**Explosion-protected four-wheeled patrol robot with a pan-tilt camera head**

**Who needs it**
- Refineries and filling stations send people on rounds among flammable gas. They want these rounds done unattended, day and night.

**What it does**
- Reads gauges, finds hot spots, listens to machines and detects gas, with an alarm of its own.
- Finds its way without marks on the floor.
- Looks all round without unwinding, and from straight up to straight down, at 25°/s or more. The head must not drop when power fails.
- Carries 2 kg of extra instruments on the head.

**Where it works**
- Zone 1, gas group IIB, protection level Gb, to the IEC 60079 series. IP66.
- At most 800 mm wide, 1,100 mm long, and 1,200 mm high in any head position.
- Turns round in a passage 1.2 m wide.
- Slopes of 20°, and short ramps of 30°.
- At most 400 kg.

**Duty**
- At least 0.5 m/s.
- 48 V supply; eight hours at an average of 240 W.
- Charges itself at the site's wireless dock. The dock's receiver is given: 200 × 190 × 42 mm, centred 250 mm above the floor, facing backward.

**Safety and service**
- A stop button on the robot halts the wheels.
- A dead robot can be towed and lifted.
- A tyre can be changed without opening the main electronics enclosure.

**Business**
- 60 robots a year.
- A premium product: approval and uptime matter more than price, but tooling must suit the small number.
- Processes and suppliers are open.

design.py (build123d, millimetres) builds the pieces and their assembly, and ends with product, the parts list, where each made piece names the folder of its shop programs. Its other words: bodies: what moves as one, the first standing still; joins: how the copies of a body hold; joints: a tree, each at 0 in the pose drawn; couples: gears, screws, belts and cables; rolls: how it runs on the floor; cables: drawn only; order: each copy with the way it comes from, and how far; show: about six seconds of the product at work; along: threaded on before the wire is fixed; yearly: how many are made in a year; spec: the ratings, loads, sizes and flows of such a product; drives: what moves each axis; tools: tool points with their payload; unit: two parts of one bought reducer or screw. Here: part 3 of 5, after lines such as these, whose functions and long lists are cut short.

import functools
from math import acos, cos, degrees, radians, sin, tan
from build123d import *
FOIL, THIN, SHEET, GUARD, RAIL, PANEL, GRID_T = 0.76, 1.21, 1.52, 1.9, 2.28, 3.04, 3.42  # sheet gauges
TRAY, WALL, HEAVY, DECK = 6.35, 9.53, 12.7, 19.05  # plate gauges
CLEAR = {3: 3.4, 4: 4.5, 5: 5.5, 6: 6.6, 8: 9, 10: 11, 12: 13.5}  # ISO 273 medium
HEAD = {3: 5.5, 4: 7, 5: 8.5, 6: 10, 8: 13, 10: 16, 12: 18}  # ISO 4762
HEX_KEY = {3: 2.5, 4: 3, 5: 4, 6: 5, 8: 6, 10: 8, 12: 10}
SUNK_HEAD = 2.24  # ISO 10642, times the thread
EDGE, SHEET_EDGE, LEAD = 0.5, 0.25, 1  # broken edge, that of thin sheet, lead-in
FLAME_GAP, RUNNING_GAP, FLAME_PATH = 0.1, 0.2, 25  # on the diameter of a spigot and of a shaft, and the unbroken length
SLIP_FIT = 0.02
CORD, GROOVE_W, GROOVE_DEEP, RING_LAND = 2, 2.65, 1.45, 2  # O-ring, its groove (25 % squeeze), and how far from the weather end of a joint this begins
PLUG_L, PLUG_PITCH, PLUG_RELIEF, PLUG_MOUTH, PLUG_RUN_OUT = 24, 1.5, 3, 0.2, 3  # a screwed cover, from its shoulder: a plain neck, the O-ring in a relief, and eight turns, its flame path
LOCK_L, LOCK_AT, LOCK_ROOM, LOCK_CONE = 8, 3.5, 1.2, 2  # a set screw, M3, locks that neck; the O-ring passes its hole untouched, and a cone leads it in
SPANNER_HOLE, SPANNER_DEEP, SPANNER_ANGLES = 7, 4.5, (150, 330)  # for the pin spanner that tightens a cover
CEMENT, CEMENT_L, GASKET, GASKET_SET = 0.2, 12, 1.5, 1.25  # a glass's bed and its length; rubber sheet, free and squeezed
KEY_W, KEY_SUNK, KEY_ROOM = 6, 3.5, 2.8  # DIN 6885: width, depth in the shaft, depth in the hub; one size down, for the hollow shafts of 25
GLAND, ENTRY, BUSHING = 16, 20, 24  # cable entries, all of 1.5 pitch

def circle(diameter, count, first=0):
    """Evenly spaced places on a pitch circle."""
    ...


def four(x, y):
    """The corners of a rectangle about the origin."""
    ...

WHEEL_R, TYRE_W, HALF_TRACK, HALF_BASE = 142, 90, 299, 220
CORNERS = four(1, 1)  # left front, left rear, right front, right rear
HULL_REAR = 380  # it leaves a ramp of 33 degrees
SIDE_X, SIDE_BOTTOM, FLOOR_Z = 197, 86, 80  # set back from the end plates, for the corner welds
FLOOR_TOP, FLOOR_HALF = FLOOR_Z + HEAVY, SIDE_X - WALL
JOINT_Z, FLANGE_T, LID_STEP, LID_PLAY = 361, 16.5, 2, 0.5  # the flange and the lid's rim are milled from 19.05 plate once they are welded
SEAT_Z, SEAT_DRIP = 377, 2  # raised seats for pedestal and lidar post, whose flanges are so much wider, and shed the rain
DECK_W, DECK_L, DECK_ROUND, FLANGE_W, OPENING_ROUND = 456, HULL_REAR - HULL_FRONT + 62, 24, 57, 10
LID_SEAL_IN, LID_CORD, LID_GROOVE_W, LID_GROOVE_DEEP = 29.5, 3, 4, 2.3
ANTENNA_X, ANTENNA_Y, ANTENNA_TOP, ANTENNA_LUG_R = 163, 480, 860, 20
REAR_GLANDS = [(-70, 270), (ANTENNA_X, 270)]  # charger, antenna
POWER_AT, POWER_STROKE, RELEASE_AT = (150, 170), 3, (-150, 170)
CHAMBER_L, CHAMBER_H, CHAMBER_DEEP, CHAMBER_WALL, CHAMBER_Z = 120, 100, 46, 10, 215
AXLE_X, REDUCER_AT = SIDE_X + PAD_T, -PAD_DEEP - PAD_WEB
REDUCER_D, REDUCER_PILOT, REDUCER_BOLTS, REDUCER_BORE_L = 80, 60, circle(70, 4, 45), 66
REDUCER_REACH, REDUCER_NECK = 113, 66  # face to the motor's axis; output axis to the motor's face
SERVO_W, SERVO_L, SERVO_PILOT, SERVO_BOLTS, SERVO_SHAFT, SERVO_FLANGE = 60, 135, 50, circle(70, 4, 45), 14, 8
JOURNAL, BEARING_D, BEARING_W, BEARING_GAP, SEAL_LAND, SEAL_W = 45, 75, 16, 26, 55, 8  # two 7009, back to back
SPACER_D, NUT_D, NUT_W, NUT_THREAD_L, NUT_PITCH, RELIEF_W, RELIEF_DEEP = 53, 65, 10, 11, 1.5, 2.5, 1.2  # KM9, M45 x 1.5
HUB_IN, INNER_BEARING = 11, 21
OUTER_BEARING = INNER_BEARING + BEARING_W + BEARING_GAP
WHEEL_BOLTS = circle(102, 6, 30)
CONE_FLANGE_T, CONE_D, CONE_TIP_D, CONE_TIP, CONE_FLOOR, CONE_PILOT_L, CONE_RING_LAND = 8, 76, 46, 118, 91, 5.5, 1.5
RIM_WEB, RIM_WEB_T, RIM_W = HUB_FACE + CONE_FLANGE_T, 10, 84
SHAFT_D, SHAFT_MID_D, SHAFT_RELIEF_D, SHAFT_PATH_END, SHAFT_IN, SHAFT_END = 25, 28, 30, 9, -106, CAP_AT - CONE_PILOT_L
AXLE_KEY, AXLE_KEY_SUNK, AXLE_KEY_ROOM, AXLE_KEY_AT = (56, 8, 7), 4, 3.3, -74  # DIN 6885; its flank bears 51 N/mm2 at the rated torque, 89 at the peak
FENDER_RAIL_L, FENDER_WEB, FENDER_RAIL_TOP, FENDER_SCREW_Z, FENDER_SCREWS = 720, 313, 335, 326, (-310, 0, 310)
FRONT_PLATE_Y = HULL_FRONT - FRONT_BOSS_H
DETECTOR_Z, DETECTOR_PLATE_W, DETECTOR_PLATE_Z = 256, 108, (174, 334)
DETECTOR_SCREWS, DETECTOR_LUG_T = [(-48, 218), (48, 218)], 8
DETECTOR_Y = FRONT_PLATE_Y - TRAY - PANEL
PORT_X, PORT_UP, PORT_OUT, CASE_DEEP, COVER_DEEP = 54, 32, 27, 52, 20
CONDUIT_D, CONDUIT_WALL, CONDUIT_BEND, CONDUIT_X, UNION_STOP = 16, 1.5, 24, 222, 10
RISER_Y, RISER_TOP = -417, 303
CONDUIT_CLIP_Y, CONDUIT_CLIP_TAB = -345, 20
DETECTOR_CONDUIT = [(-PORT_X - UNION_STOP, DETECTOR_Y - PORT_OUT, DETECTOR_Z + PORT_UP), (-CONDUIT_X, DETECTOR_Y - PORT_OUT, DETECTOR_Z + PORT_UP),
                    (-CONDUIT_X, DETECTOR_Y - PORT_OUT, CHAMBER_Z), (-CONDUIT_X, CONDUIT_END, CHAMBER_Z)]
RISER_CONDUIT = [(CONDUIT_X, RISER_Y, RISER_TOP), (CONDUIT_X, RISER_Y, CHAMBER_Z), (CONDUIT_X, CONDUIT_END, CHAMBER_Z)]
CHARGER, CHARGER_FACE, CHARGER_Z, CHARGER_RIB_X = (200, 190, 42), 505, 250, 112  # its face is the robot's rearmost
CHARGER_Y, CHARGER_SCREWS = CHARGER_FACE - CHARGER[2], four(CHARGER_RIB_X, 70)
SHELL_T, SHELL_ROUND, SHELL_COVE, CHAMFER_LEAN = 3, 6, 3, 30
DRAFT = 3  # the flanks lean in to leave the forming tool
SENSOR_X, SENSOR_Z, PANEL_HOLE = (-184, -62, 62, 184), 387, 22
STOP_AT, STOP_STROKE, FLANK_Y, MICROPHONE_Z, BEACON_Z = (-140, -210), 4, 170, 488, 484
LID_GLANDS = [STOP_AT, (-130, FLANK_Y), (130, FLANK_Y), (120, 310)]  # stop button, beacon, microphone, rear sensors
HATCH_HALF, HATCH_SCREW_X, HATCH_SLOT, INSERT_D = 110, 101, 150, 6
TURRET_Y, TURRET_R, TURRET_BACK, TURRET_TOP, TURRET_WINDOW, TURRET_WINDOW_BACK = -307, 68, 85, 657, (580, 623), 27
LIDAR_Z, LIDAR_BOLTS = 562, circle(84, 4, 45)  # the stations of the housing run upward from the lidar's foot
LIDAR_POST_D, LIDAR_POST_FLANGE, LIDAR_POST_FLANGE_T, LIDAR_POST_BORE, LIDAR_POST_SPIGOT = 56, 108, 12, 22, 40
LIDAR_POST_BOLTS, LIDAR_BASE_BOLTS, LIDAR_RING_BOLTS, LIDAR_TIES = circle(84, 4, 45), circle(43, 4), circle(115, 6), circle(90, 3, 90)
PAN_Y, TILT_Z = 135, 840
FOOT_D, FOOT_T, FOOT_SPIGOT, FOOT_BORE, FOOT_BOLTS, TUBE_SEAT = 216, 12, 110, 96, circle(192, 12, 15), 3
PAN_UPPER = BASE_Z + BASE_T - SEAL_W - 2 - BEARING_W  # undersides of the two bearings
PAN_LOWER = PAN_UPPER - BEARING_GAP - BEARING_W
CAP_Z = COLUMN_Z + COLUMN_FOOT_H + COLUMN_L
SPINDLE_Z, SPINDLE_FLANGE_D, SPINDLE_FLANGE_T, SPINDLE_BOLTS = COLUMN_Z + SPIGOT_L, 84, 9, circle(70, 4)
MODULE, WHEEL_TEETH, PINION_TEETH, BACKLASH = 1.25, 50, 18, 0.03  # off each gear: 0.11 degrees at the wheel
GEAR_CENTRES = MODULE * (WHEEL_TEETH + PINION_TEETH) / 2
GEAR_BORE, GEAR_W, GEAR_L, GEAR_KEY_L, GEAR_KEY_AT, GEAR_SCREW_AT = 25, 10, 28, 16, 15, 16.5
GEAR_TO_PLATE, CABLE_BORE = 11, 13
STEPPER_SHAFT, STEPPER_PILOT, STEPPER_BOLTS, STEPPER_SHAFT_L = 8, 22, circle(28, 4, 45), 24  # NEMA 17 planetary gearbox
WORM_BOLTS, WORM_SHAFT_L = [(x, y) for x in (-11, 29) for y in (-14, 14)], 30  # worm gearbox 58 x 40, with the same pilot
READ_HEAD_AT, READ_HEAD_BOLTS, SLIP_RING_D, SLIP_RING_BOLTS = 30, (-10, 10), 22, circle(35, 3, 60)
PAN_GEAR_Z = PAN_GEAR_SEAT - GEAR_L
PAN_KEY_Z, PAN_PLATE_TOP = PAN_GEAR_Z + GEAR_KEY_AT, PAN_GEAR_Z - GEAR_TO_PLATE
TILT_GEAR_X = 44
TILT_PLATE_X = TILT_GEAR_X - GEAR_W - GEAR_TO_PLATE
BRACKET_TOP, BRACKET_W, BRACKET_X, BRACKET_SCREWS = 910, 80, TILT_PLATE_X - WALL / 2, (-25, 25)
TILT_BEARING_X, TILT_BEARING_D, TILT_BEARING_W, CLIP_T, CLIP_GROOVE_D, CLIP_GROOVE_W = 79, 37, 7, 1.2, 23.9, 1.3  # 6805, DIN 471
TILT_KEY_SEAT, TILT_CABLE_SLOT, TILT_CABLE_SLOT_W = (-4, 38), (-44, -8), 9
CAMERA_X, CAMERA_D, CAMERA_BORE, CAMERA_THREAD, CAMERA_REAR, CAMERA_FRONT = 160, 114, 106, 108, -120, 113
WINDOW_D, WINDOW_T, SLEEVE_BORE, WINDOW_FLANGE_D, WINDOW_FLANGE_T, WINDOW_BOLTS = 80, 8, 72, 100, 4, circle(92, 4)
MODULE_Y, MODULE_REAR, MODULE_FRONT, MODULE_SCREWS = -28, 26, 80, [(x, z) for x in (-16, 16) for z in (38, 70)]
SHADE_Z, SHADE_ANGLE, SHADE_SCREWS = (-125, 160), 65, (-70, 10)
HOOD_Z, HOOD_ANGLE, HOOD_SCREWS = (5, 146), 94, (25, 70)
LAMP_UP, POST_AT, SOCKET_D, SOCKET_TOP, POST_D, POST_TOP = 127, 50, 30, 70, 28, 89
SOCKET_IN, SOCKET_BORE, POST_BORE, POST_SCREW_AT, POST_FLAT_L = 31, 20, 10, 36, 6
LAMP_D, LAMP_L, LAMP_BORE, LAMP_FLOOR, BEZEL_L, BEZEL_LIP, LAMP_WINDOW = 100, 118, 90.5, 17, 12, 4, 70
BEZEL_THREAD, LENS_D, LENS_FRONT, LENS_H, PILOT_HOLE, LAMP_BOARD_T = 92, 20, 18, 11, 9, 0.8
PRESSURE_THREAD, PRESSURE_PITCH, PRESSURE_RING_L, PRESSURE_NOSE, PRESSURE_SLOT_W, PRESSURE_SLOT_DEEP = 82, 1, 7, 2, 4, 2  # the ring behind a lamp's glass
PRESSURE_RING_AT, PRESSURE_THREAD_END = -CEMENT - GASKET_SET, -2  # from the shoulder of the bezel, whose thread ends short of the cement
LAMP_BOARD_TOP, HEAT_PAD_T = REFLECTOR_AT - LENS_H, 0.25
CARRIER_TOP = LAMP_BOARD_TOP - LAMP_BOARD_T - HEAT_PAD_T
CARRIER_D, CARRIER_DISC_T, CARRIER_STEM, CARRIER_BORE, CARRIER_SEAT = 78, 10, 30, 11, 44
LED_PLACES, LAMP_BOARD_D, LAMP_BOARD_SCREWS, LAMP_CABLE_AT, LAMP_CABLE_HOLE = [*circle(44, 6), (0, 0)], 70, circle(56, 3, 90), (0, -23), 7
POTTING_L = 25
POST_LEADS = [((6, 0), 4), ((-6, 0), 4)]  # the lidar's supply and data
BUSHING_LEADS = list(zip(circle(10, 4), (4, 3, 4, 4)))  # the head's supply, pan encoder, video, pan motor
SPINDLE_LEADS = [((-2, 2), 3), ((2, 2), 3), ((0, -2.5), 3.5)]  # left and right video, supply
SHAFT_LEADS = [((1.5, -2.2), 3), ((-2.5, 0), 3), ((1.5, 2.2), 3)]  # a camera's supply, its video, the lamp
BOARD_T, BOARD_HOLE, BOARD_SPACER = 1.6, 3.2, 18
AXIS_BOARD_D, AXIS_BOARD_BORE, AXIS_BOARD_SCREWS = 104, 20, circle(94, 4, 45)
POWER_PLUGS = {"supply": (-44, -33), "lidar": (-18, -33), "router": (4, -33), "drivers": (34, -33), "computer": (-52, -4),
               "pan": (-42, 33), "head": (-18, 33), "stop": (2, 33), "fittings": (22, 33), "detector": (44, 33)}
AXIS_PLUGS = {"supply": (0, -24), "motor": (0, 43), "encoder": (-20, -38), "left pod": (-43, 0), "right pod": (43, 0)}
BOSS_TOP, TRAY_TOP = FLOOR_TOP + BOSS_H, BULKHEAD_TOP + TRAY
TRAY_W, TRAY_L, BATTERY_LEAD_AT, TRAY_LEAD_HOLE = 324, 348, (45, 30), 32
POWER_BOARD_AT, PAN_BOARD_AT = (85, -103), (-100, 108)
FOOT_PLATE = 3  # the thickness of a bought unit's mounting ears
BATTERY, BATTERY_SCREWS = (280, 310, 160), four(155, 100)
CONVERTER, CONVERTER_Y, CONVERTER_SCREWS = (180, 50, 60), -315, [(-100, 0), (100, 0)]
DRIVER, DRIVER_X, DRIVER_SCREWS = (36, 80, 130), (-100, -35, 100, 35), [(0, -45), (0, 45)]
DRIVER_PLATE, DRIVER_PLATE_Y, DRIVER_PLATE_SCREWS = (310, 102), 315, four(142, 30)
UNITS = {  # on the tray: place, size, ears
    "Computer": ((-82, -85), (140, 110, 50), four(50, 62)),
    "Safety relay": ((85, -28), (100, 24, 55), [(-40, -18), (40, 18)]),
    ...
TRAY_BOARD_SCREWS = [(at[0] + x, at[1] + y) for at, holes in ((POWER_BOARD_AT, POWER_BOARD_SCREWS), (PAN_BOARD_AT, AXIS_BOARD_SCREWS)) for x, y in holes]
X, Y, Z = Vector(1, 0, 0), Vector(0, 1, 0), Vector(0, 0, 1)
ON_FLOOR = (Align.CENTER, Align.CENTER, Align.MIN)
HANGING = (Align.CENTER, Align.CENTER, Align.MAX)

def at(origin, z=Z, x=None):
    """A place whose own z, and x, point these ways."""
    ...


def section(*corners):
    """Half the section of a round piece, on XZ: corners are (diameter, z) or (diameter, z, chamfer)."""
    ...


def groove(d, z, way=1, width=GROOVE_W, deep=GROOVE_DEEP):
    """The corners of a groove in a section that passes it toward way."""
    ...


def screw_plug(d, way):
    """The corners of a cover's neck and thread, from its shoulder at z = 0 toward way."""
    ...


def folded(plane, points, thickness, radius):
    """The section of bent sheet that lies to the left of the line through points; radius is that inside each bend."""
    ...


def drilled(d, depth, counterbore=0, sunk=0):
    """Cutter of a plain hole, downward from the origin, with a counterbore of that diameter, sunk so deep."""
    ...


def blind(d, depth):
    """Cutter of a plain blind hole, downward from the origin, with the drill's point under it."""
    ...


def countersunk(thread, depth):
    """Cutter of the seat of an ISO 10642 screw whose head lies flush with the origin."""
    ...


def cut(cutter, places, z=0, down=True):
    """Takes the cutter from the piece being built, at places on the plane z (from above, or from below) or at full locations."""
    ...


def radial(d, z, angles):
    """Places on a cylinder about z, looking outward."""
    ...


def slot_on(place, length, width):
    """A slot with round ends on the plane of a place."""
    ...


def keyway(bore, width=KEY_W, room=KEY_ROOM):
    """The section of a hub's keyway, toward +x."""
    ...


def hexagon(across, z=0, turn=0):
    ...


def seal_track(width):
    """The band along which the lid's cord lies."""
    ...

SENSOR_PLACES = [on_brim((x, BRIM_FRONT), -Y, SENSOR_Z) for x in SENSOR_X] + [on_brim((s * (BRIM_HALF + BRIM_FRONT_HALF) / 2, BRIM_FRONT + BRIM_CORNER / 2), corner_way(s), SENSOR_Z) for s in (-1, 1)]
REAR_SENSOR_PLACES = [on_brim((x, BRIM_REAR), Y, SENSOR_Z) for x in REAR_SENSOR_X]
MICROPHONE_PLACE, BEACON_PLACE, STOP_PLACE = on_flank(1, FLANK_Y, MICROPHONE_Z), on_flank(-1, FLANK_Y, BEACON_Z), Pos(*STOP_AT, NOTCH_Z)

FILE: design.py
def make_lamp_bezel():
    """A screwed cover; z = 0 lies on the cup."""
    seat, lip = WINDOW_D + 2 * CEMENT, BEZEL_L - BEZEL_LIP
    with BuildPart() as part:
        revolve(section((PRESSURE_THREAD, -PLUG_L, EDGE), *screw_plug(BEZEL_THREAD, -1)[::-1], (LAMP_D, 0, EDGE), (LAMP_D, BEZEL_L, LEAD), (LAMP_WINDOW, BEZEL_L, 3), (LAMP_WINDOW, lip), (seat, lip),
                        (seat, PRESSURE_THREAD_END + LEAD), (PRESSURE_THREAD, PRESSURE_THREAD_END)), Axis.Z)
        cut(blind(SPANNER_HOLE, SPANNER_DEEP), radial(LAMP_D, BEZEL_L / 2, SPANNER_ANGLES))
    return part.part


def make_pressure_ring():
    """Screws into the bezel by two slots, and keeps the cemented glass on its bed, through a gasket, against a blow from outside; z = 0 lies on the gasket"""
    with BuildPart() as part:
        revolve(section((SLEEVE_BORE, -PRESSURE_RING_L, EDGE), (PRESSURE_THREAD, -PRESSURE_RING_L, LEAD), (PRESSURE_THREAD, -PRESSURE_NOSE), (WINDOW_D, LEAD - PRESSURE_NOSE),
                        (WINDOW_D, 0, EDGE), (SLEEVE_BORE, 0, EDGE)), Axis.Z)
        with Locations((0, 0, -PRESSURE_RING_L)):
            Box(LAMP_D, PRESSURE_SLOT_W, PRESSURE_SLOT_DEEP, align=ON_FLOOR, mode=Mode.SUBTRACT)
    return part.part


def make_led_carrier():
    """Leads the LEDs' heat to the cup's floor"""
    disc = CARRIER_TOP - CARRIER_DISC_T
    with BuildPart() as part:
        revolve(section((CLEAR[6], LAMP_FLOOR), (CARRIER_STEM, LAMP_FLOOR, LEAD), (CARRIER_STEM, disc), (CARRIER_D, disc, EDGE), (CARRIER_D, CARRIER_TOP, EDGE),
                        (CARRIER_BORE, CARRIER_TOP), (CARRIER_BORE, CARRIER_SEAT), (CLEAR[6], CARRIER_SEAT)), Axis.Z)
        cut(drilled(3, CARRIER_DISC_T), LAMP_BOARD_SCREWS, CARRIER_TOP)
        cut(drilled(LAMP_CABLE_HOLE, CARRIER_DISC_T), [LAMP_CABLE_AT], CARRIER_TOP)
    return part.part


def make_lamp_reflector():
    """A bright plate that centres a collimator on each LED and holds it down. It shares the board's screws, and stays clear of the glass and its ring."""
    with BuildPart() as part:
        Cylinder(LAMP_BOARD_D / 2, PANEL, align=ON_FLOOR)
        cut(drilled(LENS_FRONT, PANEL), LED_PLACES[:-1], PANEL)
        cut(drilled(PILOT_HOLE, PANEL), LED_PLACES[-1:], PANEL)
        cut(countersunk(3, PANEL), LAMP_BOARD_SCREWS, PANEL)
    return part.part


def lamp_disc(thickness):
    with BuildPart() as part:
        Cylinder(LAMP_BOARD_D / 2, thickness, align=ON_FLOOR)
        cut(drilled(BOARD_HOLE, thickness), LAMP_BOARD_SCREWS, thickness)
        cut(drilled(LAMP_CABLE_HOLE, thickness), [LAMP_CABLE_AT], thickness)
    return part.part


def make_lamp_board():
    """Thin, to pass the LEDs' heat to the carrier."""
    return lamp_disc(LAMP_BOARD_T)


def make_heat_pad():
    """Keeps the board's live lands off the carrier"""
    return lamp_disc(HEAT_PAD_T)


# ================================================================ standard parts
@functools.cache
def make_screw(head, d, length):
    """head: "socket" ISO 4762, "button" ISO 7380, "sunk" ISO 10642, "set" ISO 4026 or "hexagon" ISO 4017."""
    shank = [(0, -length), (d, -length, 0.12 * d)]
    crown, top, key = {
        "socket": ([(d, 0), (HEAD[d], 0), (HEAD[d], d, 0.1 * d), (0, d)], d, HEX_KEY[d]),
        "button": ([(d, 0), (BUTTON[d], 0), (BUTTON[d], 0.08 * d), (0.88 * BUTTON[d], 0.24 * d), (0.75 * d, 0.55 * d), (0, 0.55 * d)], 0.55 * d, 0.6 * d),
        "sunk": ([(d, (1 - SUNK_HEAD) * d / 2), (SUNK_HEAD * d, 0), (0, 0)], 0, 0.6 * d),
        "set": ([(d, 0), (0, 0)], 0, 0.5 * d),
        "hexagon": ([(d, 0), (0, 0)], 0, 0),
    }[head]
    with BuildPart() as part:
        revolve(section(*shank, *crown), Axis.Z)
        if key:
            extrude(hexagon(key, top), -0.4 * d, mode=Mode.SUBTRACT)
        else:
            extrude(hexagon(HEAD[d]), 0.66 * d)
    return part.part


BUTTON = {3: 5.7, 4: 7.6, 5: 9.5, 6: 10.5, 8: 14, 10: 17.5, 12: 21}  # ISO 7380


@functools.cache
def make_ring(bore, outside, width, edge=0):
    """A plain ring that stands on z = 0: a race, a seal, a spacer, a window."""
    broken = (edge,) if edge else ()
    inner = broken if bore else ()
    with BuildPart() as part:
        revolve(section((bore, 0, *inner), (outside, 0, *broken), (outside, width, *broken), (bore, width, *inner)), Axis.Z)
    return part.part


def make_lip_seal(shaft, seat, width):
    """As sold: its lip is smaller than the shaft, its jacket larger than the seat."""
    return make_ring(shaft - 0.6, seat + 0.2, width, EDGE)


@functools.cache
def make_o_ring(bore):
    with BuildPart() as part:
        Torus((bore + CORD) / 2, CORD / 2)
    return part.part


def make_lid_seal():
    """Round cord, as the lid squeezes it."""
    with BuildPart() as part:
        extrude(seal_track(LID_CORD - 0.4), LID_GROOVE_DEEP + 0.5, dir=-Z)
    return part.part


def make_key(length, width=KEY_W, height=KEY_W):
    with BuildPart() as part:
        extrude(slot_on(Location(), length, width), height)
    return part.part


def make_lock_nut():
    with BuildPart() as part:
        revolve(section((JOURNAL, 0), (SPACER_D + 1, 0), (NUT_D, 3), (NUT_D, NUT_W, EDGE), (JOURNAL, NUT_W)), Axis.Z)
        with PolarLocations(NUT_D / 2, 4):
            Box(5, 6, 2 * NUT_W + 2, mode=Mode.SUBTRACT)
    return part.part


def make_circlip():
    with BuildPart() as part:
        add(make_ring(CLIP_GROOVE_D, CLIP_GROOVE_D + 6, CLIP_T))
        with Locations((GEAR_BORE / 2, 0)):
            Box(10, 4, 3 * CLIP_T, mode=Mode.SUBTRACT)
    return part.part


def make_panel_nut(thread):
    with BuildPart() as part:
        extrude(hexagon(thread + 6), 5)
        cut(drilled(thread, 5), [(0, 0)], 5)
    return part.part


def make_clinch_nut():
    with BuildPart() as part:
        revolve(section((5, -0.9), (6.4, -0.9), (6.4, 0), (8.7, 0), (8.7, 2), (5, 2)), Axis.Z)
    return part.part


def make_shell_insert():
    """z = 0 is the shell's outside; its flange is bonded to the inside."""
    with BuildPart() as part:
        revolve(section((4, 0), (INSERT_D, 0), (INSERT_D, -SHELL_T), (10, -SHELL_T), (10, -SHELL_T - 1), (INSERT_D, -SHELL_T - 1), (INSERT_D, -7), (4, -7)), Axis.Z)
    return part.part

def make_gland(lead):
    """Sealed and potted round a cable of this diameter."""
    with BuildPart() as part:
        revolve(section((0, -12), (GLAND, -12, LEAD), (GLAND, 0), (19, 0), (19, 25, 2), (0, 25)), Axis.Z)
        extrude(hexagon(22), 6)
        extrude(hexagon(22, 14), 8)
        cut(drilled(lead, 37), [(0, 0)], 25)
    return part.part


def make_grommet():
    """z = 0 is the tray's underside."""
    waist, flange, bore = TRAY_LEAD_HOLE + 0.4, TRAY_LEAD_HOLE + 5, TRAY_LEAD_HOLE - 6
    with BuildPart() as part:
        revolve(section((bore, -2, LEAD), (flange, -2, LEAD), (flange, 0), (waist, 0), (waist, TRAY), (flange, TRAY), (flange, TRAY + 2, LEAD), (bore, TRAY + 2, LEAD)), Axis.Z)
    return part.part


def make_conduit_clip():
    """A band round the conduit, whose two ends lie toward +y"""
    with BuildPart() as part:
        Cylinder(CONDUIT_D / 2 + 1, 14)
        Box(2, CONDUIT_CLIP_TAB + 8, 14, align=(Align.CENTER, Align.MIN, Align.CENTER))
        Cylinder(CONDUIT_D / 2, 14, mode=Mode.SUBTRACT)
        cut(drilled(CLEAR[6], 2), [at((1, CONDUIT_CLIP_TAB, 0), X)])
    return part.part


def make_union(bore=CONDUIT_D - 2 * CONDUIT_WALL):
    """M20 x 1.5, with a ferrule that bites the conduit. A stopping union is potted round its cable."""
    with BuildPart() as part:
        revolve(section((0, -10), (ENTRY, -10, LEAD), (ENTRY, 22), (0, 22)), Axis.Z)
        extrude(hexagon(27), 7)
        extrude(hexagon(23, 13), 12)
        cut(drilled(bore, 35, CONDUIT_D, 25 - UNION_STOP), [(0, 0)], 25)
    return part.part


def make_lens():
    """A collimator; it stands on the board, round its LED."""
    with BuildPart() as part:
        revolve(section((5, 0), (7, 0), (14, 5), (LENS_D - 1, LENS_H - 1.5), (LENS_D, LENS_H - 1.5), (LENS_D, LENS_H), (LENS_FRONT - 0.2, LENS_H), (LENS_FRONT - 0.2, LENS_H + 2, EDGE),
                        (0, LENS_H + 2), (0, 3), (5, 3)), Axis.Z)
    return part.part


def make_conduit_gland():
    """Grips the end of a conduit and the cable that leaves it."""
    with BuildPart() as part:
        revolve(section((CONDUIT_D, -8), (21, -8), (21, 5), (14, 9), (4, 9), (4, 0), (CONDUIT_D, 0)), Axis.Z)
    return part.part


def make_bushing():
    """A potted line bushing with its terminals, M24 x 1.5."""
    with BuildPart() as part:
        revolve(section((0, -18), (BUSHING, -18, LEAD), (BUSHING, 0), (0, 0)), Axis.Z)
        extrude(hexagon(30), 6)
        with Locations((0, 0, 6)):
            Box(16, 22, 26, align=ON_FLOOR)
    return part.part


def make_lead_bushing():
    """M24 x 1.5, potted round the four leads that pass the pedestal's floor."""
    with BuildPart() as part:
        revolve(section((0, 0), (BUSHING, 0), (BUSHING, POTTING_L - 6, LEAD), (0, POTTING_L - 6)), Axis.Z)
        extrude(hexagon(30), -6)
        for place, d in BUSHING_LEADS:
            cut(drilled(d, POTTING_L), [place], POTTING_L - 6)
    return part.part


def make_potting(bore, leads):
    """Compound that is poured against a dam, and sets round the leads in a bore"""
    with BuildPart() as part:
        Cylinder((bore - SLIP_FIT) / 2, POTTING_L, align=ON_FLOOR)
        for place, d in leads:
            cut(drilled(d, POTTING_L), [place], POTTING_L)
    return part.part


# ================================================================ bought drives
def make_reducer_case():
    """z = 0 is its face, toward the pad; the motor stands on it along +y."""
    with BuildPart() as part:
        revolve(section((0, 3), (REDUCER_PILOT, 3, EDGE), (REDUCER_PILOT, 0), (REDUCER_D, 0, EDGE), (REDUCER_D, -REDUCER_REACH), (0, -REDUCER_REACH)), Axis.Z)
        with Locations((0, 0, -REDUCER_REACH)):
            Box(REDUCER_D, REDUCER_D, REDUCER_D)
        chamfer(part.edges().filter_by(Axis.X).group_by(Axis.Z)[0].sort_by(Axis.Y)[0], 14)
        neck = at((0, REDUCER_NECK, -REDUCER_REACH), Y)
        with Locations(neck):
            Box(SERVO_W + 2, SERVO_W + 2, REDUCER_NECK, align=HANGING)
        revolve(section((0, 3), (38, 3), (38, -8), (42, -8), (42, -REDUCER_REACH - 21), (0, -REDUCER_REACH - 21)), Axis.Z, mode=Mode.SUBTRACT)
        with BuildPart(mode=Mode.PRIVATE) as way:
            revolve(section((0, 1), (SERVO_PILOT, 1), (SERVO_PILOT, -3.5), (24, -3.5), (24, -12), (28, -12), (28, -36), (24, -36), (24, -REDUCER_NECK), (0, -REDUCER_NECK)), Axis.Z)
        cut(way.part, [neck])
        cut(drilled(6, 14), REDUCER_BOLTS)
        cut(drilled(5, 12), [neck * Pos(*p) for p in SERVO_BOLTS])
    return part.part


def make_reducer_output():
    with BuildPart() as part:
        revolve(section((SHAFT_D, 0, EDGE), (37.9, 0), (37.9, -8.05), (41.9, -8.05), (41.9, -REDUCER_REACH - 20.9), (0, -REDUCER_REACH - 20.9), (0, -REDUCER_BORE_L), (SHAFT_D, -REDUCER_BORE_L)), Axis.Z)
        extrude(keyway(SHAFT_D, AXLE_KEY[1], AXLE_KEY_ROOM), -REDUCER_BORE_L, mode=Mode.SUBTRACT)
    return part.part


def make_reducer_input():
    """z = 0 is the motor's face."""
    with BuildPart() as part:
        revolve(section((SERVO_SHAFT, -4, EDGE), (23.9, -4), (23.9, -12.05), (27.9, -12.05), (27.9, -35.95), (23.9, -35.95), (23.9, 21.1 - REDUCER_NECK),
                        (0, 21.1 - REDUCER_NECK), (0, -31), (SERVO_SHAFT, -31)), Axis.Z)
        Box(SERVO_SHAFT / 2 + 2.3, 5, 31, align=(Align.MIN, Align.CENTER, Align.MAX), mode=Mode.SUBTRACT)
    return part.part


def make_servo_case():
    """Stator, brake and encoder; its plugs look toward +y."""
    with BuildPart() as part:
        with BuildSketch():
            RectangleRounded(SERVO_W, SERVO_W, 4)
        extrude(amount=SERVO_L - 25)
        with Locations(*[(x, y, SERVO_FLANGE) for x, y in four(SERVO_W / 2, SERVO_W / 2)]):
            Box(21, 21, SERVO_L, align=ON_FLOOR, mode=Mode.SUBTRACT)
        revolve(section((0, -3), (SERVO_PILOT, -3, EDGE), (SERVO_PILOT, 0), (54, 0), (54, SERVO_L, 3), (0, SERVO_L)), Axis.Z)
        with Locations(*[(0, SERVO_W / 2, z) for z in SERVO_PLUGS]):
            Box(20, 20, 16)
        cut(drilled(SERVO_SHAFT + 0.1, SERVO_L - 10), [(0, 0)], -3, down=False)
        cut(drilled(CLEAR[5], SERVO_FLANGE), SERVO_BOLTS, SERVO_FLANGE)
    return part.part


SERVO_PLUGS = (92, 112)  # power with brake, encoder


def make_servo_rotor():
    with BuildPart() as part:
        revolve(section((0, -30), (SERVO_SHAFT, -30, EDGE), (SERVO_SHAFT, SERVO_L - 13.1), (0, SERVO_L - 13.1)), Axis.Z)
        with Locations((0, 0, -18)):
            Box(SERVO_SHAFT / 2 + 2, 5, 20, align=(Align.MIN, Align.CENTER, Align.CENTER))
    return part.part


def make_stepper_case():
    """Planetary gearbox and motor, under its face at z = 0."""
    with BuildPart() as part:
        revolve(section((0, 2), (STEPPER_PILOT, 2, 0.3), (STEPPER_PILOT, 0), (36, 0), (36, -43), (0, -43)), Axis.Z)
        with BuildSketch(Plane.XY.offset(-43)) as sketch:
            Rectangle(42, 42)
            chamfer(sketch.vertices(), 4)
        extrude(amount=-38)
        cut(drilled(STEPPER_SHAFT + 0.1, 22), [(0, 0)], 2)
        cut(drilled(3, 7), STEPPER_BOLTS)
    return part.part


def make_worm_motor_case():
    """The gearbox lies under its face at z = 0, and the motor stands on its end, toward +x."""
    with BuildPart() as part:
        with Locations((11, 0)):
            Box(58, 40, 36, align=HANGING)
        with BuildSketch(Plane((40, 0, -22), z_dir=X)) as sketch:
            Rectangle(42, 42)
            chamfer(sketch.vertices(), 4)
        extrude(amount=48)
        revolve(section((0, 0), (STEPPER_PILOT, 0), (STEPPER_PILOT, 2, 0.3), (0, 2)), Axis.Z)
        cut(drilled(STEPPER_SHAFT + 0.1, 22), [(0, 0)], 2)
        cut(drilled(4, 9), WORM_BOLTS)
    return part.part


def make_stepper_output(length):
    with BuildPart() as part:
        revolve(section((0, -19.9), (STEPPER_SHAFT, -19.9), (STEPPER_SHAFT, length, EDGE), (0, length)), Axis.Z)
        with Locations((STEPPER_SHAFT / 2, 0, 4)):
            Box(2, STEPPER_SHAFT, length, align=ON_FLOOR, mode=Mode.SUBTRACT)
    return part.part


def make_read_head():
    with BuildPart() as part:
        Box(28, 12, 8, align=ON_FLOOR)
        cut(drilled(3, 6.5), [(x, 0) for x in READ_HEAD_BOLTS], 0, down=False)
    return part.part


def make_slip_ring_case():
    with BuildPart() as part:
        revolve(section((0, -38), (SLIP_RING_D, -38, LEAD), (SLIP_RING_D, 0), (43, 0), (43, 2.5), (CABLE_BORE + 0.1, 2.5), (CABLE_BORE + 0.1, -30), (0, -30)), Axis.Z)
        cut(drilled(CLEAR[3], 2.5), SLIP_RING_BOLTS[::2], 2.5)
    return part.part


def make_slip_ring_rotor():
    with BuildPart() as part:
        revolve(section((0, -29.9), (CABLE_BORE, -29.9), (CABLE_BORE, 3), (10, 3), (10, 20, EDGE), (0, 20)), Axis.Z)
    return part.part


# ================================================================ bought electrics
def make_unit(size, ears, thread=4, fins=0):
    """A cased unit on a foot plate with ears for screws; fins run along y on its top."""
    with BuildPart() as part:
        with BuildSketch():
            RectangleRounded(size[0], size[1], 3)
        extrude(amount=size[2])
        with BuildSketch():
            RectangleRounded(*(max(size[k], 2 * (max(p[k] for p in ears) + thread + 2)) for k in (0, 1)), 3)
        extrude(amount=FOOT_PLATE)
        if fins:
            with Locations((0, 0, size[2])), GridLocations(size[0] / (fins + 1), 0, fins, 1):
                Box(size[0] / (fins + 1) / 2, size[1] + 2, 12, mode=Mode.SUBTRACT)
        cut(drilled(CLEAR[thread], FOOT_PLATE), ears, FOOT_PLATE)
    return part.part


def make_battery():
    with BuildPart() as part:
        add(make_unit(BATTERY, BATTERY_SCREWS, 6))
        with Locations((*BATTERY_LEAD_AT, BATTERY[2])):
            Box(50, 26, 14, align=ON_FLOOR)
        for side in (-1, 1):  # its handles
            grip = folded(Plane.YZ.offset(side * 100), [(-55, BATTERY[2]), (-55, BATTERY[2] + 14), (55, BATTERY[2] + 14), (55, BATTERY[2])], 3, 4)
            extrude(grip, 12, both=True)
    return part.part


def make_charger():
    """A potted receiving coil behind a ribbed face."""
    return make_unit(CHARGER, CHARGER_SCREWS, 5, 15)


def make_lidar():
    with BuildPart() as part:
        with BuildSketch():
            RectangleRounded(70, 70, 5)
        extrude(amount=4)
        revolve(section((0, 0), (70, 0), (70, 20, LEAD), (66, 20), (66, 60), (70, 60, LEAD), (70, 72, 3), (0, 72)), Axis.Z)
        cut(drilled(CLEAR[4], 4), LIDAR_BOLTS, 4)
    return part.part


def make_camera_module(lens_d):
    """A camera block on its tray, its lens just behind the window."""
    with BuildPart() as part:
        with Locations((0, MODULE_Y, MODULE_REAR)):
            Box(48, 54, MODULE_FRONT - MODULE_REAR, align=(Align.CENTER, Align.MIN, Align.MIN))
        revolve(section((0, MODULE_FRONT), (lens_d, MODULE_FRONT), (lens_d, 120, LEAD), (lens_d - 8, 120), (lens_d - 16, 117), (0, 119)), Axis.Z)
        cut(drilled(3, 6), [at((x, MODULE_Y, z), -Y) for x, z in MODULE_SCREWS])
    return part.part


# ================================================================ bought fittings on the outside
def shield(grow, z):
    """The outline of the gas detector's cover."""
    with BuildSketch(Plane.XY.offset(z)) as sketch:
        with BuildLine():
            Polyline((0, 43 + grow), (27 + 0.6 * grow, 43 + grow), (46 + grow, 20 + 0.5 * grow))
            ThreePointArc((46 + grow, 20 + 0.5 * grow), (36 + 0.85 * grow, -22 - 0.5 * grow), (0, -54 - grow))
            mirror(about=Plane.YZ)
        make_face()
    return sketch.sketch


def make_detector_case():
    with BuildPart() as part:
        extrude(shield(-1, 0), CASE_DEEP, dir=Z)
        with BuildSketch():
            Polygon((-PORT_X, PORT_UP + 14), (-PORT_X, PORT_UP - 14), (-40, 0), (40, 0), (PORT_X, PORT_UP - 14), (PORT_X, PORT_UP + 14), align=None)
        extrude(amount=PORT_OUT + 15)
        for x, z in DETECTOR_SCREWS:
            side, y = x / abs(x), z - DETECTOR_Z
            with BuildSketch() as lug:
                Polygon((side * 30, y + 36), (x + side * 16, y - 5), (x, y - 11), (side * 20, y - 3), align=None)
                fillet(lug.vertices().sort_by(Axis.X)[-1 if side > 0 else 0], 4)
            extrude(amount=DETECTOR_LUG_T, dir=Z)
        with Locations(at((0, -40, PORT_OUT), -Y)):
            Cylinder(14, 26, align=ON_FLOOR)
        extrude(shield(-8, 6), CASE_DEEP, dir=Z, mode=Mode.SUBTRACT)
        cut(drilled(13, 30, ENTRY, 12), [at((-PORT_X, PORT_UP, PORT_OUT), -X)])
        cut(drilled(CLEAR[5], DETECTOR_LUG_T), [(x, z - DETECTOR_Z) for x, z in DETECTOR_SCREWS], DETECTOR_LUG_T)
    return part.part


def make_detector_cover():
    with BuildPart() as part:
        loft([shield(0, CASE_DEEP), shield(0, CASE_DEEP + COVER_DEEP - 6), shield(-6, CASE_DEEP + COVER_DEEP)], ruled=True)
        extrude(shield(-14, CASE_DEEP), COVER_DEEP, dir=Z, mode=Mode.SUBTRACT)
    return part.part


DISPLAY_AT, DISPLAY, KEYS_AT = CASE_DEEP + 10, (38, 28), [(-12, -22), (0, -26), (12, -22)]
LIGHTS_AT, FACE_SCREWS_AT = [(-9, 18), (0, 18), (9, 18)], [(-25, 2), (25, 2)]


def make_detector_face():
    with BuildPart() as part:
        extrude(shield(-14, DISPLAY_AT), 4, dir=Z)
        with Locations((0, -1, DISPLAY_AT + 1)):
            Box(*DISPLAY, 3, align=ON_FLOOR, mode=Mode.SUBTRACT)
    return part.part


def make_detector_display():
    with BuildPart() as part:
        with Locations((0, -1, DISPLAY_AT + 1)):
            Box(*DISPLAY, 2.5, align=ON_FLOOR)
    return part.part


def make_detector_board():
    """The base board with its terminals for 24 V, signal and ground"""
    with BuildPart() as part:
        extrude(shield(-9, 6), BOARD_T, dir=Z)
        with Locations((0, 22, 6 + BOARD_T)):
            Box(12, 20, 26, align=ON_FLOOR)
    return part.part


def make_detector_sensor():
    with BuildPart() as part:
        revolve(section((0, 0), (26, 0), (35, 4), (35, 14), (33, 15), (33, 17), (35, 18), (35, 38), (31, 41), (31, 51), (34, 53), (34, 59, LEAD), (24, 59), (24, 56), (0, 56)), Axis.Z)
    return part.part


def make_sounder(d, low, high, reach):
    """The stainless body of an alarm, with the seams of its two covers, upright along y, on a nipple of length reach along z."""
    with BuildPart() as part:
        with BuildPart(mode=Mode.PRIVATE) as body:
            revolve(section((0, low), (d, low, 2), *groove(d, low + 9, 1, 1, EDGE), *groove(d, high - 7, 1, 1, EDGE), (d, high, 2), (0, high)), Axis.Z)
        with Locations(at((0, 0, reach), Y)):
            add(body.part)
        Cylinder(9, reach, align=ON_FLOOR)
        extrude(hexagon(22), 7)
    return part.part


def make_dome(d, high):
    with BuildPart() as part:
        with BuildSketch(Plane.XZ):
            Ellipse(d / 2, high)
            Rectangle(d, high + 1, align=Align.MIN, mode=Mode.INTERSECT)
        revolve(axis=Axis.Z)
    return part.part


def panel_stem(length=14):
    """The threaded stem by which a fitting passes the shell."""
    return (0, -length), (PANEL_HOLE, -length, LEAD), (PANEL_HOLE, 0)


BEACON_REACH, BEACON_HALF = 44, 33


def make_beacon():
    with BuildPart() as part:
        revolve(section(*panel_stem(), (30, 0), (30, 6, LEAD), (20, 6), (20, BEACON_REACH), (0, BEACON_REACH)), Axis.Z)
        with Locations(Pos(0, 0, BEACON_REACH) * Rot(DRAFT, 0, 0) * at((0, -BEACON_HALF, 0), Y)):
            add(make_ring(0, 43, 2 * BEACON_HALF, 2))
    return part.part


def make_microphone():
    with BuildPart() as part:
        revolve(section(*panel_stem(), (90, 0), (90, 8, LEAD), (80, 8), (80, 24, 2), (74, 24), (74, 58, 3), (44, 58), (40, 68), (22, 74), (0, 74)), Axis.Z)
        with Locations((0, 0, 58)), PolarLocations(29, 6):
            Cylinder(3.5, 3, align=ON_FLOOR)
        cut(drilled(3, 4), [(0, 0), *circle(12, 6)], 74)
    return part.part


def make_brim_sensor():
    with BuildPart() as part:
        revolve(section(*panel_stem(24), (33, 0), (33, 3), (28, 7), (23, 7), (23, 4), (0, 4)), Axis.Z)
    return part.part


def make_stop_switch():
    with BuildPart() as part:
        revolve(section(*panel_stem(40), (42, 0), (42, 12, 2), (30, 12), (30, 21, LEAD), (16.1, 21), (16.1, 6), (0, 6)), Axis.Z)
    return part.part


def make_stop_button():
    with BuildPart() as part:
        revolve(section((0, 6 + STOP_STROKE), (16, 6 + STOP_STROKE), (16, 26), (38, 26, LEAD), (38, 46, 2), (0, 46)), Axis.Z)
    return part.part


def make_power_switch():
    """Its collar guards the button against knocks"""
    with BuildPart() as part:
        revolve(section((0, -24), (BUSHING, -24, LEAD), (BUSHING, 0), (34, 0), (34, 16, LEAD), (22.1, 16), (22.1, 4), (0, 4)), Axis.Z)
        extrude(hexagon(35), 4)
    return part.part


def make_release_socket():
    """With its screw cap on"""
    with BuildPart() as part:
        revolve(section((0, -24), (BUSHING, -24, LEAD), (BUSHING, 0), (30, 0), (30, 8), (34, 8, EDGE), (34, 24, 2), (0, 24)), Axis.Z)
        extrude(hexagon(35), 4)
    return part.part


def make_antenna():
    """A glass-fibre rod on a mast, M20 x 1.5."""
    high = ANTENNA_TOP - JOINT_Z
    with BuildPart() as part:
        revolve(section((0, -20), (ENTRY, -20, LEAD), (ENTRY, 0), (32, 0), (32, 12, LEAD), (28, 12), (28, 165, 3), (21, 165), (21, 190), (18, 190), (18, high, 2), (0, high)), Axis.Z)
    return part.part


# ================================================================ places
def up(z):
    return Pos(0, 0, z)


def spread(place, points, z=0, flip=False):
    """Places at these points of a frame, at its height z, upright or turned over."""
    return [place * at((*p, z), -Z if flip else Z) for p in points]


SIDES = (-1, 1)
WORLD = Location()
AXLES = [at((sx * AXLE_X, sy * HALF_BASE, WHEEL_R), X * sx, Y * sx) for sx, sy in CORNERS]
REDUCERS = [axle * up(REDUCER_AT) for axle in AXLES]
MOTOR_X = AXLE_X + REDUCER_AT - REDUCER_REACH
SERVOS = [at((sx * MOTOR_X, sy * HALF_BASE, WHEEL_R + REDUCER_NECK), Z, Y * -sx) for sx, sy in CORNERS]
CHAMBERS = [at((s * SIDE_X, 0, CHAMBER_Z), X * s, Y) for s in SIDES]
LUGS = [at((sx * DECK_W / 2, sy * HALF_BASE, JOINT_Z - WALL), Z, X * sx) for sx, sy in CORNERS]
FENDER_RAILS = [Rot(0, 0, 180), WORLD]
FRONT = at((0, FRONT_PLATE_Y, 0), -Y)
DETECTOR = at((0, DETECTOR_Y, DETECTOR_Z), -Y)
ALARM = at((PORT_X, DETECTOR_Y - PORT_OUT, DETECTOR_Z + PORT_UP), X, Y)
POWER_PLACE, RELEASE_PLACE, CHARGER_ENTRY, ANTENNA_ENTRY = (at((x, HULL_REAR, z), Y) for x, z in (POWER_AT, RELEASE_AT, *REAR_GLANDS))
CLIP_BOSSES = [at((s * SIDE_X, CONDUIT_CLIP_Y, CHAMBER_Z - CONDUIT_CLIP_TAB), X * s) for s in SIDES]
TAIL = at((0, CHARGER_Y, CHARGER_Z), Y, -X)
LIDAR = Pos(0, TURRET_Y, LIDAR_Z)
PAN = Pos(0, PAN_Y)
TILT = at((0, PAN_Y, TILT_Z), X, Z)
STUBS = [at((0, PAN_Y, TILT_Z), X * s, Z * s) for s in SIDES]
CAMERAS = [at((s * CAMERA_X, PAN_Y, TILT_Z), -Y) for s in SIDES]
FACES = [camera * up(CAMERA_FRONT) for camera in CAMERAS]
PAYLOAD_SEAT = CAMERAS[1] * at((0, -CAMERA_D / 2, 0), -Y)
LAMPS = [camera * Pos(0, LAMP_UP) for camera in CAMERAS]
POSTS = [camera * at((0, 0, POST_AT), Y, Z) for camera in CAMERAS]
GEAR_PLATES = [PAN * up(PAN_PLATE_TOP), TILT * up(TILT_PLATE_X)]
GEARS = [PAN * up(PAN_GEAR_Z), TILT * at((0, 0, TILT_GEAR_X), -Z)]
STEPPER_SEATS = [GEAR_PLATES[0] * Pos(GEAR_CENTRES, 0), GEAR_PLATES[1] * Rot(0, 0, 180) * Pos(GEAR_CENTRES, 0)]
STEPPERS = [seat * up(-plate) for seat, plate in zip(STEPPER_SEATS, (PANEL, WALL))]
PINION_TURN = Rot(0, 0, 180 / PINION_TEETH)
PINIONS = [seat * up(GEAR_TO_PLATE - 1) * PINION_TURN for seat in STEPPER_SEATS]
READ_HEADS = [plate * Pos(0, READ_HEAD_AT) for plate in GEAR_PLATES]
DRIVERS = [Pos(x, DRIVER_PLATE_Y, BOSS_TOP + TRAY) for x in DRIVER_X]
DECK_TOP = BRACKET_TOP + TRAY
AXIS_BOARDS = [Pos(*PAN_BOARD_AT, TRAY_TOP + BOARD_SPACER), PAN * up(DECK_TOP + BOARD_SPACER)]
BOARD_POSTS = spread(WORLD, TRAY_BOARD_SCREWS, TRAY_TOP) + spread(PAN, AXIS_BOARD_SCREWS, DECK_TOP)
FLOOR_BOSSES = BATTERY_SCREWS + [(x, y + CONVERTER_Y) for x, y in CONVERTER_SCREWS] + [(x, y + DRIVER_PLATE_Y) for x, y in DRIVER_PLATE_SCREWS]
RAIL_BOSSES = [at((s * SIDE_X, y, FENDER_SCREW_Z), X * s) for s in SIDES for y in FENDER_SCREWS]
BOSSES = spread(WORLD, FLOOR_BOSSES, FLOOR_TOP) + RAIL_BOSSES
PAIRS = [(axle * up(INNER_BEARING), axle * up(OUTER_BEARING)) for axle in AXLES] + [(PAN * at((0, 0, PAN_UPPER + BEARING_W), -Z), PAN * at((0, 0, PAN_LOWER + BEARING_W), -Z))]
SHADE_SEATS, HOOD_SEATS = ([place * at((0, d / 2, z), Y) for place in places for z in stations] for places, d, stations in ((CAMERAS, CAMERA_D, SHADE_SCREWS), (LAMPS, LAMP_D, HOOD_SCREWS)))
WHEEL_SEATS = [p for axle in AXLES for p in spread(axle, WHEEL_BOLTS, RIM_WEB + RIM_WEB_T)]
SENSORS = SENSOR_PLACES + REAR_SENSOR_PLACES
FRONT_FITTINGS = [*SENSOR_PLACES, MICROPHONE_PLACE, BEACON_PLACE, STOP_PLACE]
POST_SEATS, FOOT_SEATS = spread(Pos(0, TURRET_Y), LIDAR_POST_BOLTS, SEAT_Z + LIDAR_POST_FLANGE_T), spread(PAN, FOOT_BOLTS, SEAT_Z + FOOT_T)
RING_AT, CONE_RING_AT, PLUG_RING_AT = (land + GROOVE_W / 2 for land in (RING_LAND, CONE_RING_LAND, LOCK_L))  # from a shoulder to its O-ring


def under(d):
    """The bore of the O-ring on a spigot that enters a bore d."""
    return round(d - FLAME_GAP - 2 * GROOVE_DEEP)


# ---------------------------------------------------------------- cables
# Rails
#   48 V   battery, switched by the power button; 60 A fuse > contactor > bus block, 4 x 25 A > the four servo drivers (10 A, 24 A at the peak)
#          charging receiver, 10 A > armoured lead > the battery's charge inlet, whose diode and 15 A fuse leave the lead dead away from the dock
#   24 V   battery, 10 A fuse > converter, 10 A > power board, with a fuse for each outlet: computer 1.5 A, brakes 1.2 A, pan 0.8 A, head 2.2 A, safety relay and contactor 0.4 A,
#          gas detector 0.25 A, barrier 0.12 A
#   12 V   power board, 3 A: lidar and router; axis board in the column, 2 A: the two cameras
#   5 V    each axis board, 0.2 A of the 0.5 of a switching regulator, which loses 0.3 W: its controller and its read head; computer: the inertial sensor
# Loads
#   wheel motors, brakes, encoders   one servo driver each, by a motor cable with the brake's pair and an encoder cable; CAN and the brakes' 24 V loop from driver to driver
#   brakes of a dead robot           the release socket in the tail plate takes 24 V from a rescue pack to the drivers' release inputs, so that it can be towed
#   pan motor and read head          axis board on the tray, up the pedestal
#   tilt motor, read head, lamps     axis board under the column's cap, fed through the slip ring (4 ways, and 2 for CAN); cameras and lamps by way of the hollow tilt shaft
#   steppers                         a driver of 1.5 A on each axis board, set to 1.2 A for the pan and to 1.5 A for the tilt
#   stop button                      safety relay > contactor coil (cuts the wheels) and the power board's relay (drops the brakes, cuts pan and head; the worm holds the tilt)
#   lidar, cameras, antenna          router > computer, by Ethernet; the cameras by 8 ways of the slip ring
#   gas detector, 5 W                an outlet of its own on the power board, with RS485, by way of the left bushing and conduit
#   ten brim sensors, 2 W            a front and a rear chain > barrier > power board > computer, by RS485. It backs at 0.1 m/s, and only while the rear four see nothing but the dock;
#                                    over the last 300 mm the drivers limit its push to 150 N
#   microphone, beacon               a 24 V output of the computer each; the sound comes back on a screened pair of the same lead, to the computer's audio input
# Wiring
#   The pods' leads have plugs of 1.25 pitch, 6 x 3.2 across, at their outer ends. These are fed down the slot, out along the shaft and up the lamp's post, while cap, backs and bezels are off.
#   Spindle, shaft and lamp posts are potted once their leads are through. Pedestal and lidar post come with their tails potted in, and a plug at both ends of each:
#   spare length lets these be joined above the lid's holes, and again before head and lidar are seated.
#   That length, the like on the leads to the shell, and the slack of the tilt's three-lead looms in their spiral sleeves are not drawn
def laid(body, corners, radius):
    """Points and directions along straight runs between corners, with a bend of this radius at each."""
    corners = [Vector(c) for c in corners]
    ways = [(b - a).normalized() for a, b in zip(corners, corners[1:])]
    points = [(corners[0], ways[0])]
    for corner, before, after in zip(corners[1:], ways, ways[1:]):
        angle, inward = before.get_angle(after), (after - before * before.dot(after)).normalized()
        centre, steps = corner - before * radius * tan(radians(angle / 2)) + inward * radius, int(angle // 31) + 1
        for a in (radians(angle * k / steps) for k in range(steps + 1)):
            points.append((centre + (before * sin(a) - inward * cos(a)) * radius, before * cos(a) + inward * sin(a)))
    return [[body, [round(c, 2) for c in point], [round(c, 4) for c in way]] for point, way in [*points, (corners[-1], ways[-1])]]


def cable(d, *corners, body="hull", finish="black rubber", radius=0, then=()):
    """then: its further corners on the pods."""
    radius = radius or 3.25 * d
    return {"d": d, "finish": finish, "through": laid(body, corners, radius) + (laid("pods", then, radius) if then else [])}


def plug(board, place, level):
    """A cable's start on a board, and its first corner above it."""
    start = (board * Pos(*place, BOARD_T)).position
    return start, (start.X, start.Y, level)


def level(z, *points):
    return [(x, y, z) for x, y in points]


def behind(place, depth, aside=0):
    """A point behind a fitting in the shell."""
    return (place * Pos(aside, 0, -depth)).position


def sensor_loop(first, second):
    return cable(3, *[behind(SENSORS[k], depth, aside) for k, depth, aside in ((first, 24, -5), (first, 38, -5), (second, 38, 5), (second, 24, 5))])


power = lambda name, z: plug(Pos(*POWER_BOARD_AT, TRAY_TOP + BOARD_SPACER), POWER_PLUGS[name], z)
pan_board, column_board = (lambda name, z, board=board: plug(board, AXIS_PLUGS[name], z) for board in AXIS_BOARDS)
TERMINAL_Z, DRIVER_TOP, ROUTER_TOP = BOSS_TOP + BATTERY[2] + 14, BOSS_TOP + TRAY + DRIVER[2], TRAY_TOP + UNITS["Router"][1][2]
MOTOR_PLUG_X, (MOTOR_PLUG_Z, ENCODER_PLUG_Z) = MOTOR_X + SERVO_W / 2 + 10, (WHEEL_R + REDUCER_NECK + z for z in SERVO_PLUGS)
SIDE_LANE, LID_LANE, REAR_LANE, BUSHING_END, SLIP_RING_Z = 176, 353, 348, SIDE_X - 18, PAN_PLATE_TOP - 38
OUTER_DRIVER, INNER_DRIVER = DRIVER_X[2:]
DRIVER_FRONT, DRIVER_SIDE, (SUPPLY_Y, MOTOR_Y, ENCODER_Y) = DRIVER_PLATE_Y - DRIVER[1] / 2, OUTER_DRIVER + DRIVER[0] / 2, (DRIVER_PLATE_Y + y for y in (-26, 0, 20))
ROTOR_TOP, FOOT_LANE, CAP_LANE, UNDER_DECK = PAN_PLATE_TOP + 20, SPINDLE_Z + 22, CAP_Z + 6, BRACKET_TOP - 8


def about_pan(*points):
    return [(x, PAN_Y + y, z) for x, y, z in points]


def rising(lead, y, *heights):
    """Corners on the line of a lead that is potted in an upright passage at this y."""
    (u, v), _ = lead
    return [(u, y + v, z) for z in heights]

def pod_cables(k):
    """Supply, video and lamp lead of one pod. Each comes down into the tilt shaft's slot, and leaves by its end."""
    side, slot = SIDES[k], sum(TILT_CABLE_SLOT) / 2
    from_board = lambda y: [*plug(AXIS_BOARDS[1], Vector(AXIS_PLUGS[("left pod", "right pod")[k]]) + Y * y, CAP_LANE), *about_pan((side * 4.5, 0.75 * y, CAP_LANE), (side * 4.5, 0.75 * y, UNDER_DECK))]
    from_ring = rising(SPINDLE_LEADS[k], PAN_Y, ROTOR_TOP, FOOT_LANE) + about_pan((side * 2, 40, FOOT_LANE), (side * 2, 40, UNDER_DECK), (slot + side * 5, 0, UNDER_DECK), (slot + side * 5, 0, UNDER_DECK - 12))

    def lead(start, x, potted, out, rest, **more):
        (z, y), d = potted
        return cable(d, *start, body="column", then=about_pan((slot + side * x, y, TILT_Z + 16), (slot + side * x, y, TILT_Z + z), (side * out, y, TILT_Z + z), *[(side * out, v, TILT_Z + w) for v, w in rest]), **more)

    supply, video, light = SHAFT_LEADS
    lamp, lane = LAMP_UP + LAMP_CABLE_AT[1], SOCKET_IN - 3
    yield lead(from_board(-4), 12, supply, CAMERA_X - 6, [(-MODULE_REAR, supply[0][0])])
    yield lead(from_ring, 5, video, CAMERA_X + 6, [(-MODULE_REAR, video[0][0])], finish="blue rubber")
    yield lead(from_board(4), 12, light, CAMERA_X, [(light[0][1], lane), (-POST_AT, lane), (-POST_AT, lamp), (-LAMP_BOARD_TOP, lamp)])


CABLES = [
    cable(6, (51, 30, TERMINAL_Z), *level(325, (51, 30), (86, 30)), finish="red rubber"),
    cable(6, (42, 36, TERMINAL_Z), *level(315, (42, 36), (42, 115))),
    cable(6, *level(303, (100, 66), (100, 88), (22, 88), (22, 115)), finish="red rubber"),
    cable(6, (42, 24, TERMINAL_Z), *level(LID_LANE, (42, 24), (10, -60), (10, -262)), *level(140, (10, -262), (10, -290))),
    cable(6, *power("supply", 337), (-10, -262, 337), *level(140, (-10, -262), (-10, -290))),
    cable(6, *level(REAR_GLANDS[0][1], (REAR_GLANDS[0][0], CHARGER_Y), (REAR_GLANDS[0][0], REAR_LANE), (-167, REAR_LANE)), *level(338, (-167, REAR_LANE), (-167, 100)), *level(240, (-167, 100), (-140, 100))),
    cable(4, *level(POWER_AT[1], (POWER_AT[0], HULL_REAR - 24), (POWER_AT[0], 342)), *level(338, (POWER_AT[0], 342), (167, 135)), *level(240, (167, 135), (167, 100), (140, 100))),
    cable(4, *level(RELEASE_AT[1], (RELEASE_AT[0], HULL_REAR - 24), (RELEASE_AT[0], ENCODER_Y), (-DRIVER_SIDE, ENCODER_Y))),
    *[lead for s in SIDES for lead in (
        cable(6, *level(308, (s * 21, 145), (s * 21, 265), (s * OUTER_DRIVER, SUPPLY_Y)), (s * OUTER_DRIVER, SUPPLY_Y, DRIVER_TOP)),
        cable(6, *level(308, (s * 7, 145), (s * 7, 265), (s * INNER_DRIVER, SUPPLY_Y)), (s * INNER_DRIVER, SUPPLY_Y, DRIVER_TOP)),
        *[lead for d, z, y, finish in ((7, MOTOR_PLUG_Z, MOTOR_Y, "orange rubber"), (5, ENCODER_PLUG_Z, ENCODER_Y, "green rubber")) for lead in (
            cable(d, *level(z, (s * MOTOR_PLUG_X, HALF_BASE), (s * 145, HALF_BASE), (s * 145, y), (s * INNER_DRIVER, y)), (s * INNER_DRIVER, y, DRIVER_TOP), finish=finish),
            cable(d, *level(z, (s * MOTOR_PLUG_X, -HALF_BASE), (s * SIDE_LANE, -HALF_BASE), (s * SIDE_LANE, 200)), *level(z - 32, (s * SIDE_LANE, y), (s * OUTER_DRIVER, y)), (s * OUTER_DRIVER, y, DRIVER_TOP), finish=finish))])],
    cable(4, *power("drivers", 335), *level(335, (182, -136), (182, 346)), *level(135, (182, 346), (DRIVER_SIDE, 346))),
    *[cable(4, *level(215, (a + 10, DRIVER_FRONT), (a + 10, DRIVER_FRONT - 18), (b - 10, DRIVER_FRONT - 18), (b - 10, DRIVER_FRONT))) for a, b in zip(sorted(DRIVER_X), sorted(DRIVER_X)[1:])],

    cable(5, *power("computer", 331), (-12, -107, 331)),
    cable(4, *power("router", 345), (-72, 22, 345), (-72, 22, ROUTER_TOP)),
    cable(4, *level(312, (-46, -30), (-46, 12), (-63, 12)), finish="blue rubber"),
    cable(3, *level(301, (-42, -30), (-42, 1), (-26, 1))),
    cable(5, (ANTENNA_X, ANTENNA_Y, JOINT_Z - 20), *level(REAR_GLANDS[1][1], (ANTENNA_X, ANTENNA_Y), (ANTENNA_X, REAR_LANE)), *level(LID_LANE, (ANTENNA_X, REAR_LANE), (-156, 290), (-156, 30), (-120, 30)), (-120, 30, ROUTER_TOP)),
    cable(4, *power("lidar", 345), *level(345, (24, -180), (24, -275)), *rising(POST_LEADS[0], TURRET_Y, 345, LIDAR_Z)),
    cable(4, (-90, 2, ROUTER_TOP), *level(348, (-90, 2), (-30, -150), (-30, -270)), *rising(POST_LEADS[1], TURRET_Y, 348, LIDAR_Z), finish="blue rubber"),

    cable(5, behind(STOP_PLACE, 40), (*STOP_AT, 340), (-159, -150, 335), *level(320, (-159, -18), (35, -24))),
    cable(4, *power("stop", 330), (93, -40, 330)),
    cable(3, *level(305, (70, -16), (70, 20), (86, 20))),

    cable(4, *power("fittings", 328), *level(328, (153, -50), (153, 70), (138, 88), (138, 103))),
    cable(4, *level(CHAMBER_Z, (BUSHING_END, 0), (165.5, 0)), *level(311, (165.5, 0), (165.5, 115), (147, 115)), finish="blue rubber"),
    cable(4, *level(CHAMBER_Z, (-BUSHING_END, 0), (-165.5, 0)), *level(340, (-165.5, 0), (-120, -18), (20, -18), (20, -50)), *power("detector", 340)[::-1]),
    cable(5, (-CONDUIT_X, -8, CHAMBER_Z), *DETECTOR_CONDUIT[2:0:-1], *[(DETECTOR * Pos(x, y, PORT_OUT)).position for x, y in ((-36, PORT_UP), (-16, 26), (-6, 26))], radius=CONDUIT_BEND),
    cable(4, (CONDUIT_X, -8, CHAMBER_Z), RISER_CONDUIT[1], (CONDUIT_X, RISER_Y, 330), behind(SENSOR_PLACES[5], 48, 5), behind(SENSOR_PLACES[5], 24, 5), radius=20, finish="blue rubber"),
    *[sensor_loop(*pair) for pair in ((5, 3), (3, 2), (2, 1), (1, 0), (0, 4), (6, 7), (7, 8), (8, 9))],
    cable(5, behind(SENSORS[9], 24, -5), behind(SENSORS[9], 44, -5), (165, 355, 385), *level(430, (165, 355), LID_GLANDS[3]), *level(332, LID_GLANDS[3], (120, 200)), *level(322, (130, 160), (130, 127)),
          finish="blue rubber"),
    cable(5, behind(MICROPHONE_PLACE, 14), (*LID_GLANDS[2], MICROPHONE_Z - 3), *level(343, LID_GLANDS[2], (62, 140)), *level(328, (20, 80), (-21, 10), (-21, -30))),
    cable(5, behind(BEACON_PLACE, 14), (*LID_GLANDS[1], BEACON_Z - 3), (*LID_GLANDS[1], 338), *level(332, (-144, 120), (-144, -30))),

    cable(4, *power("pan", 334), *pan_board("supply", 334)[::-1]),
    cable(4, *pan_board("motor", 337), *rising(BUSHING_LEADS[3], PAN_Y, 337, 414), *about_pan((36, -11, 414), (36, -11, PAN_PLATE_TOP - PANEL - 81))),
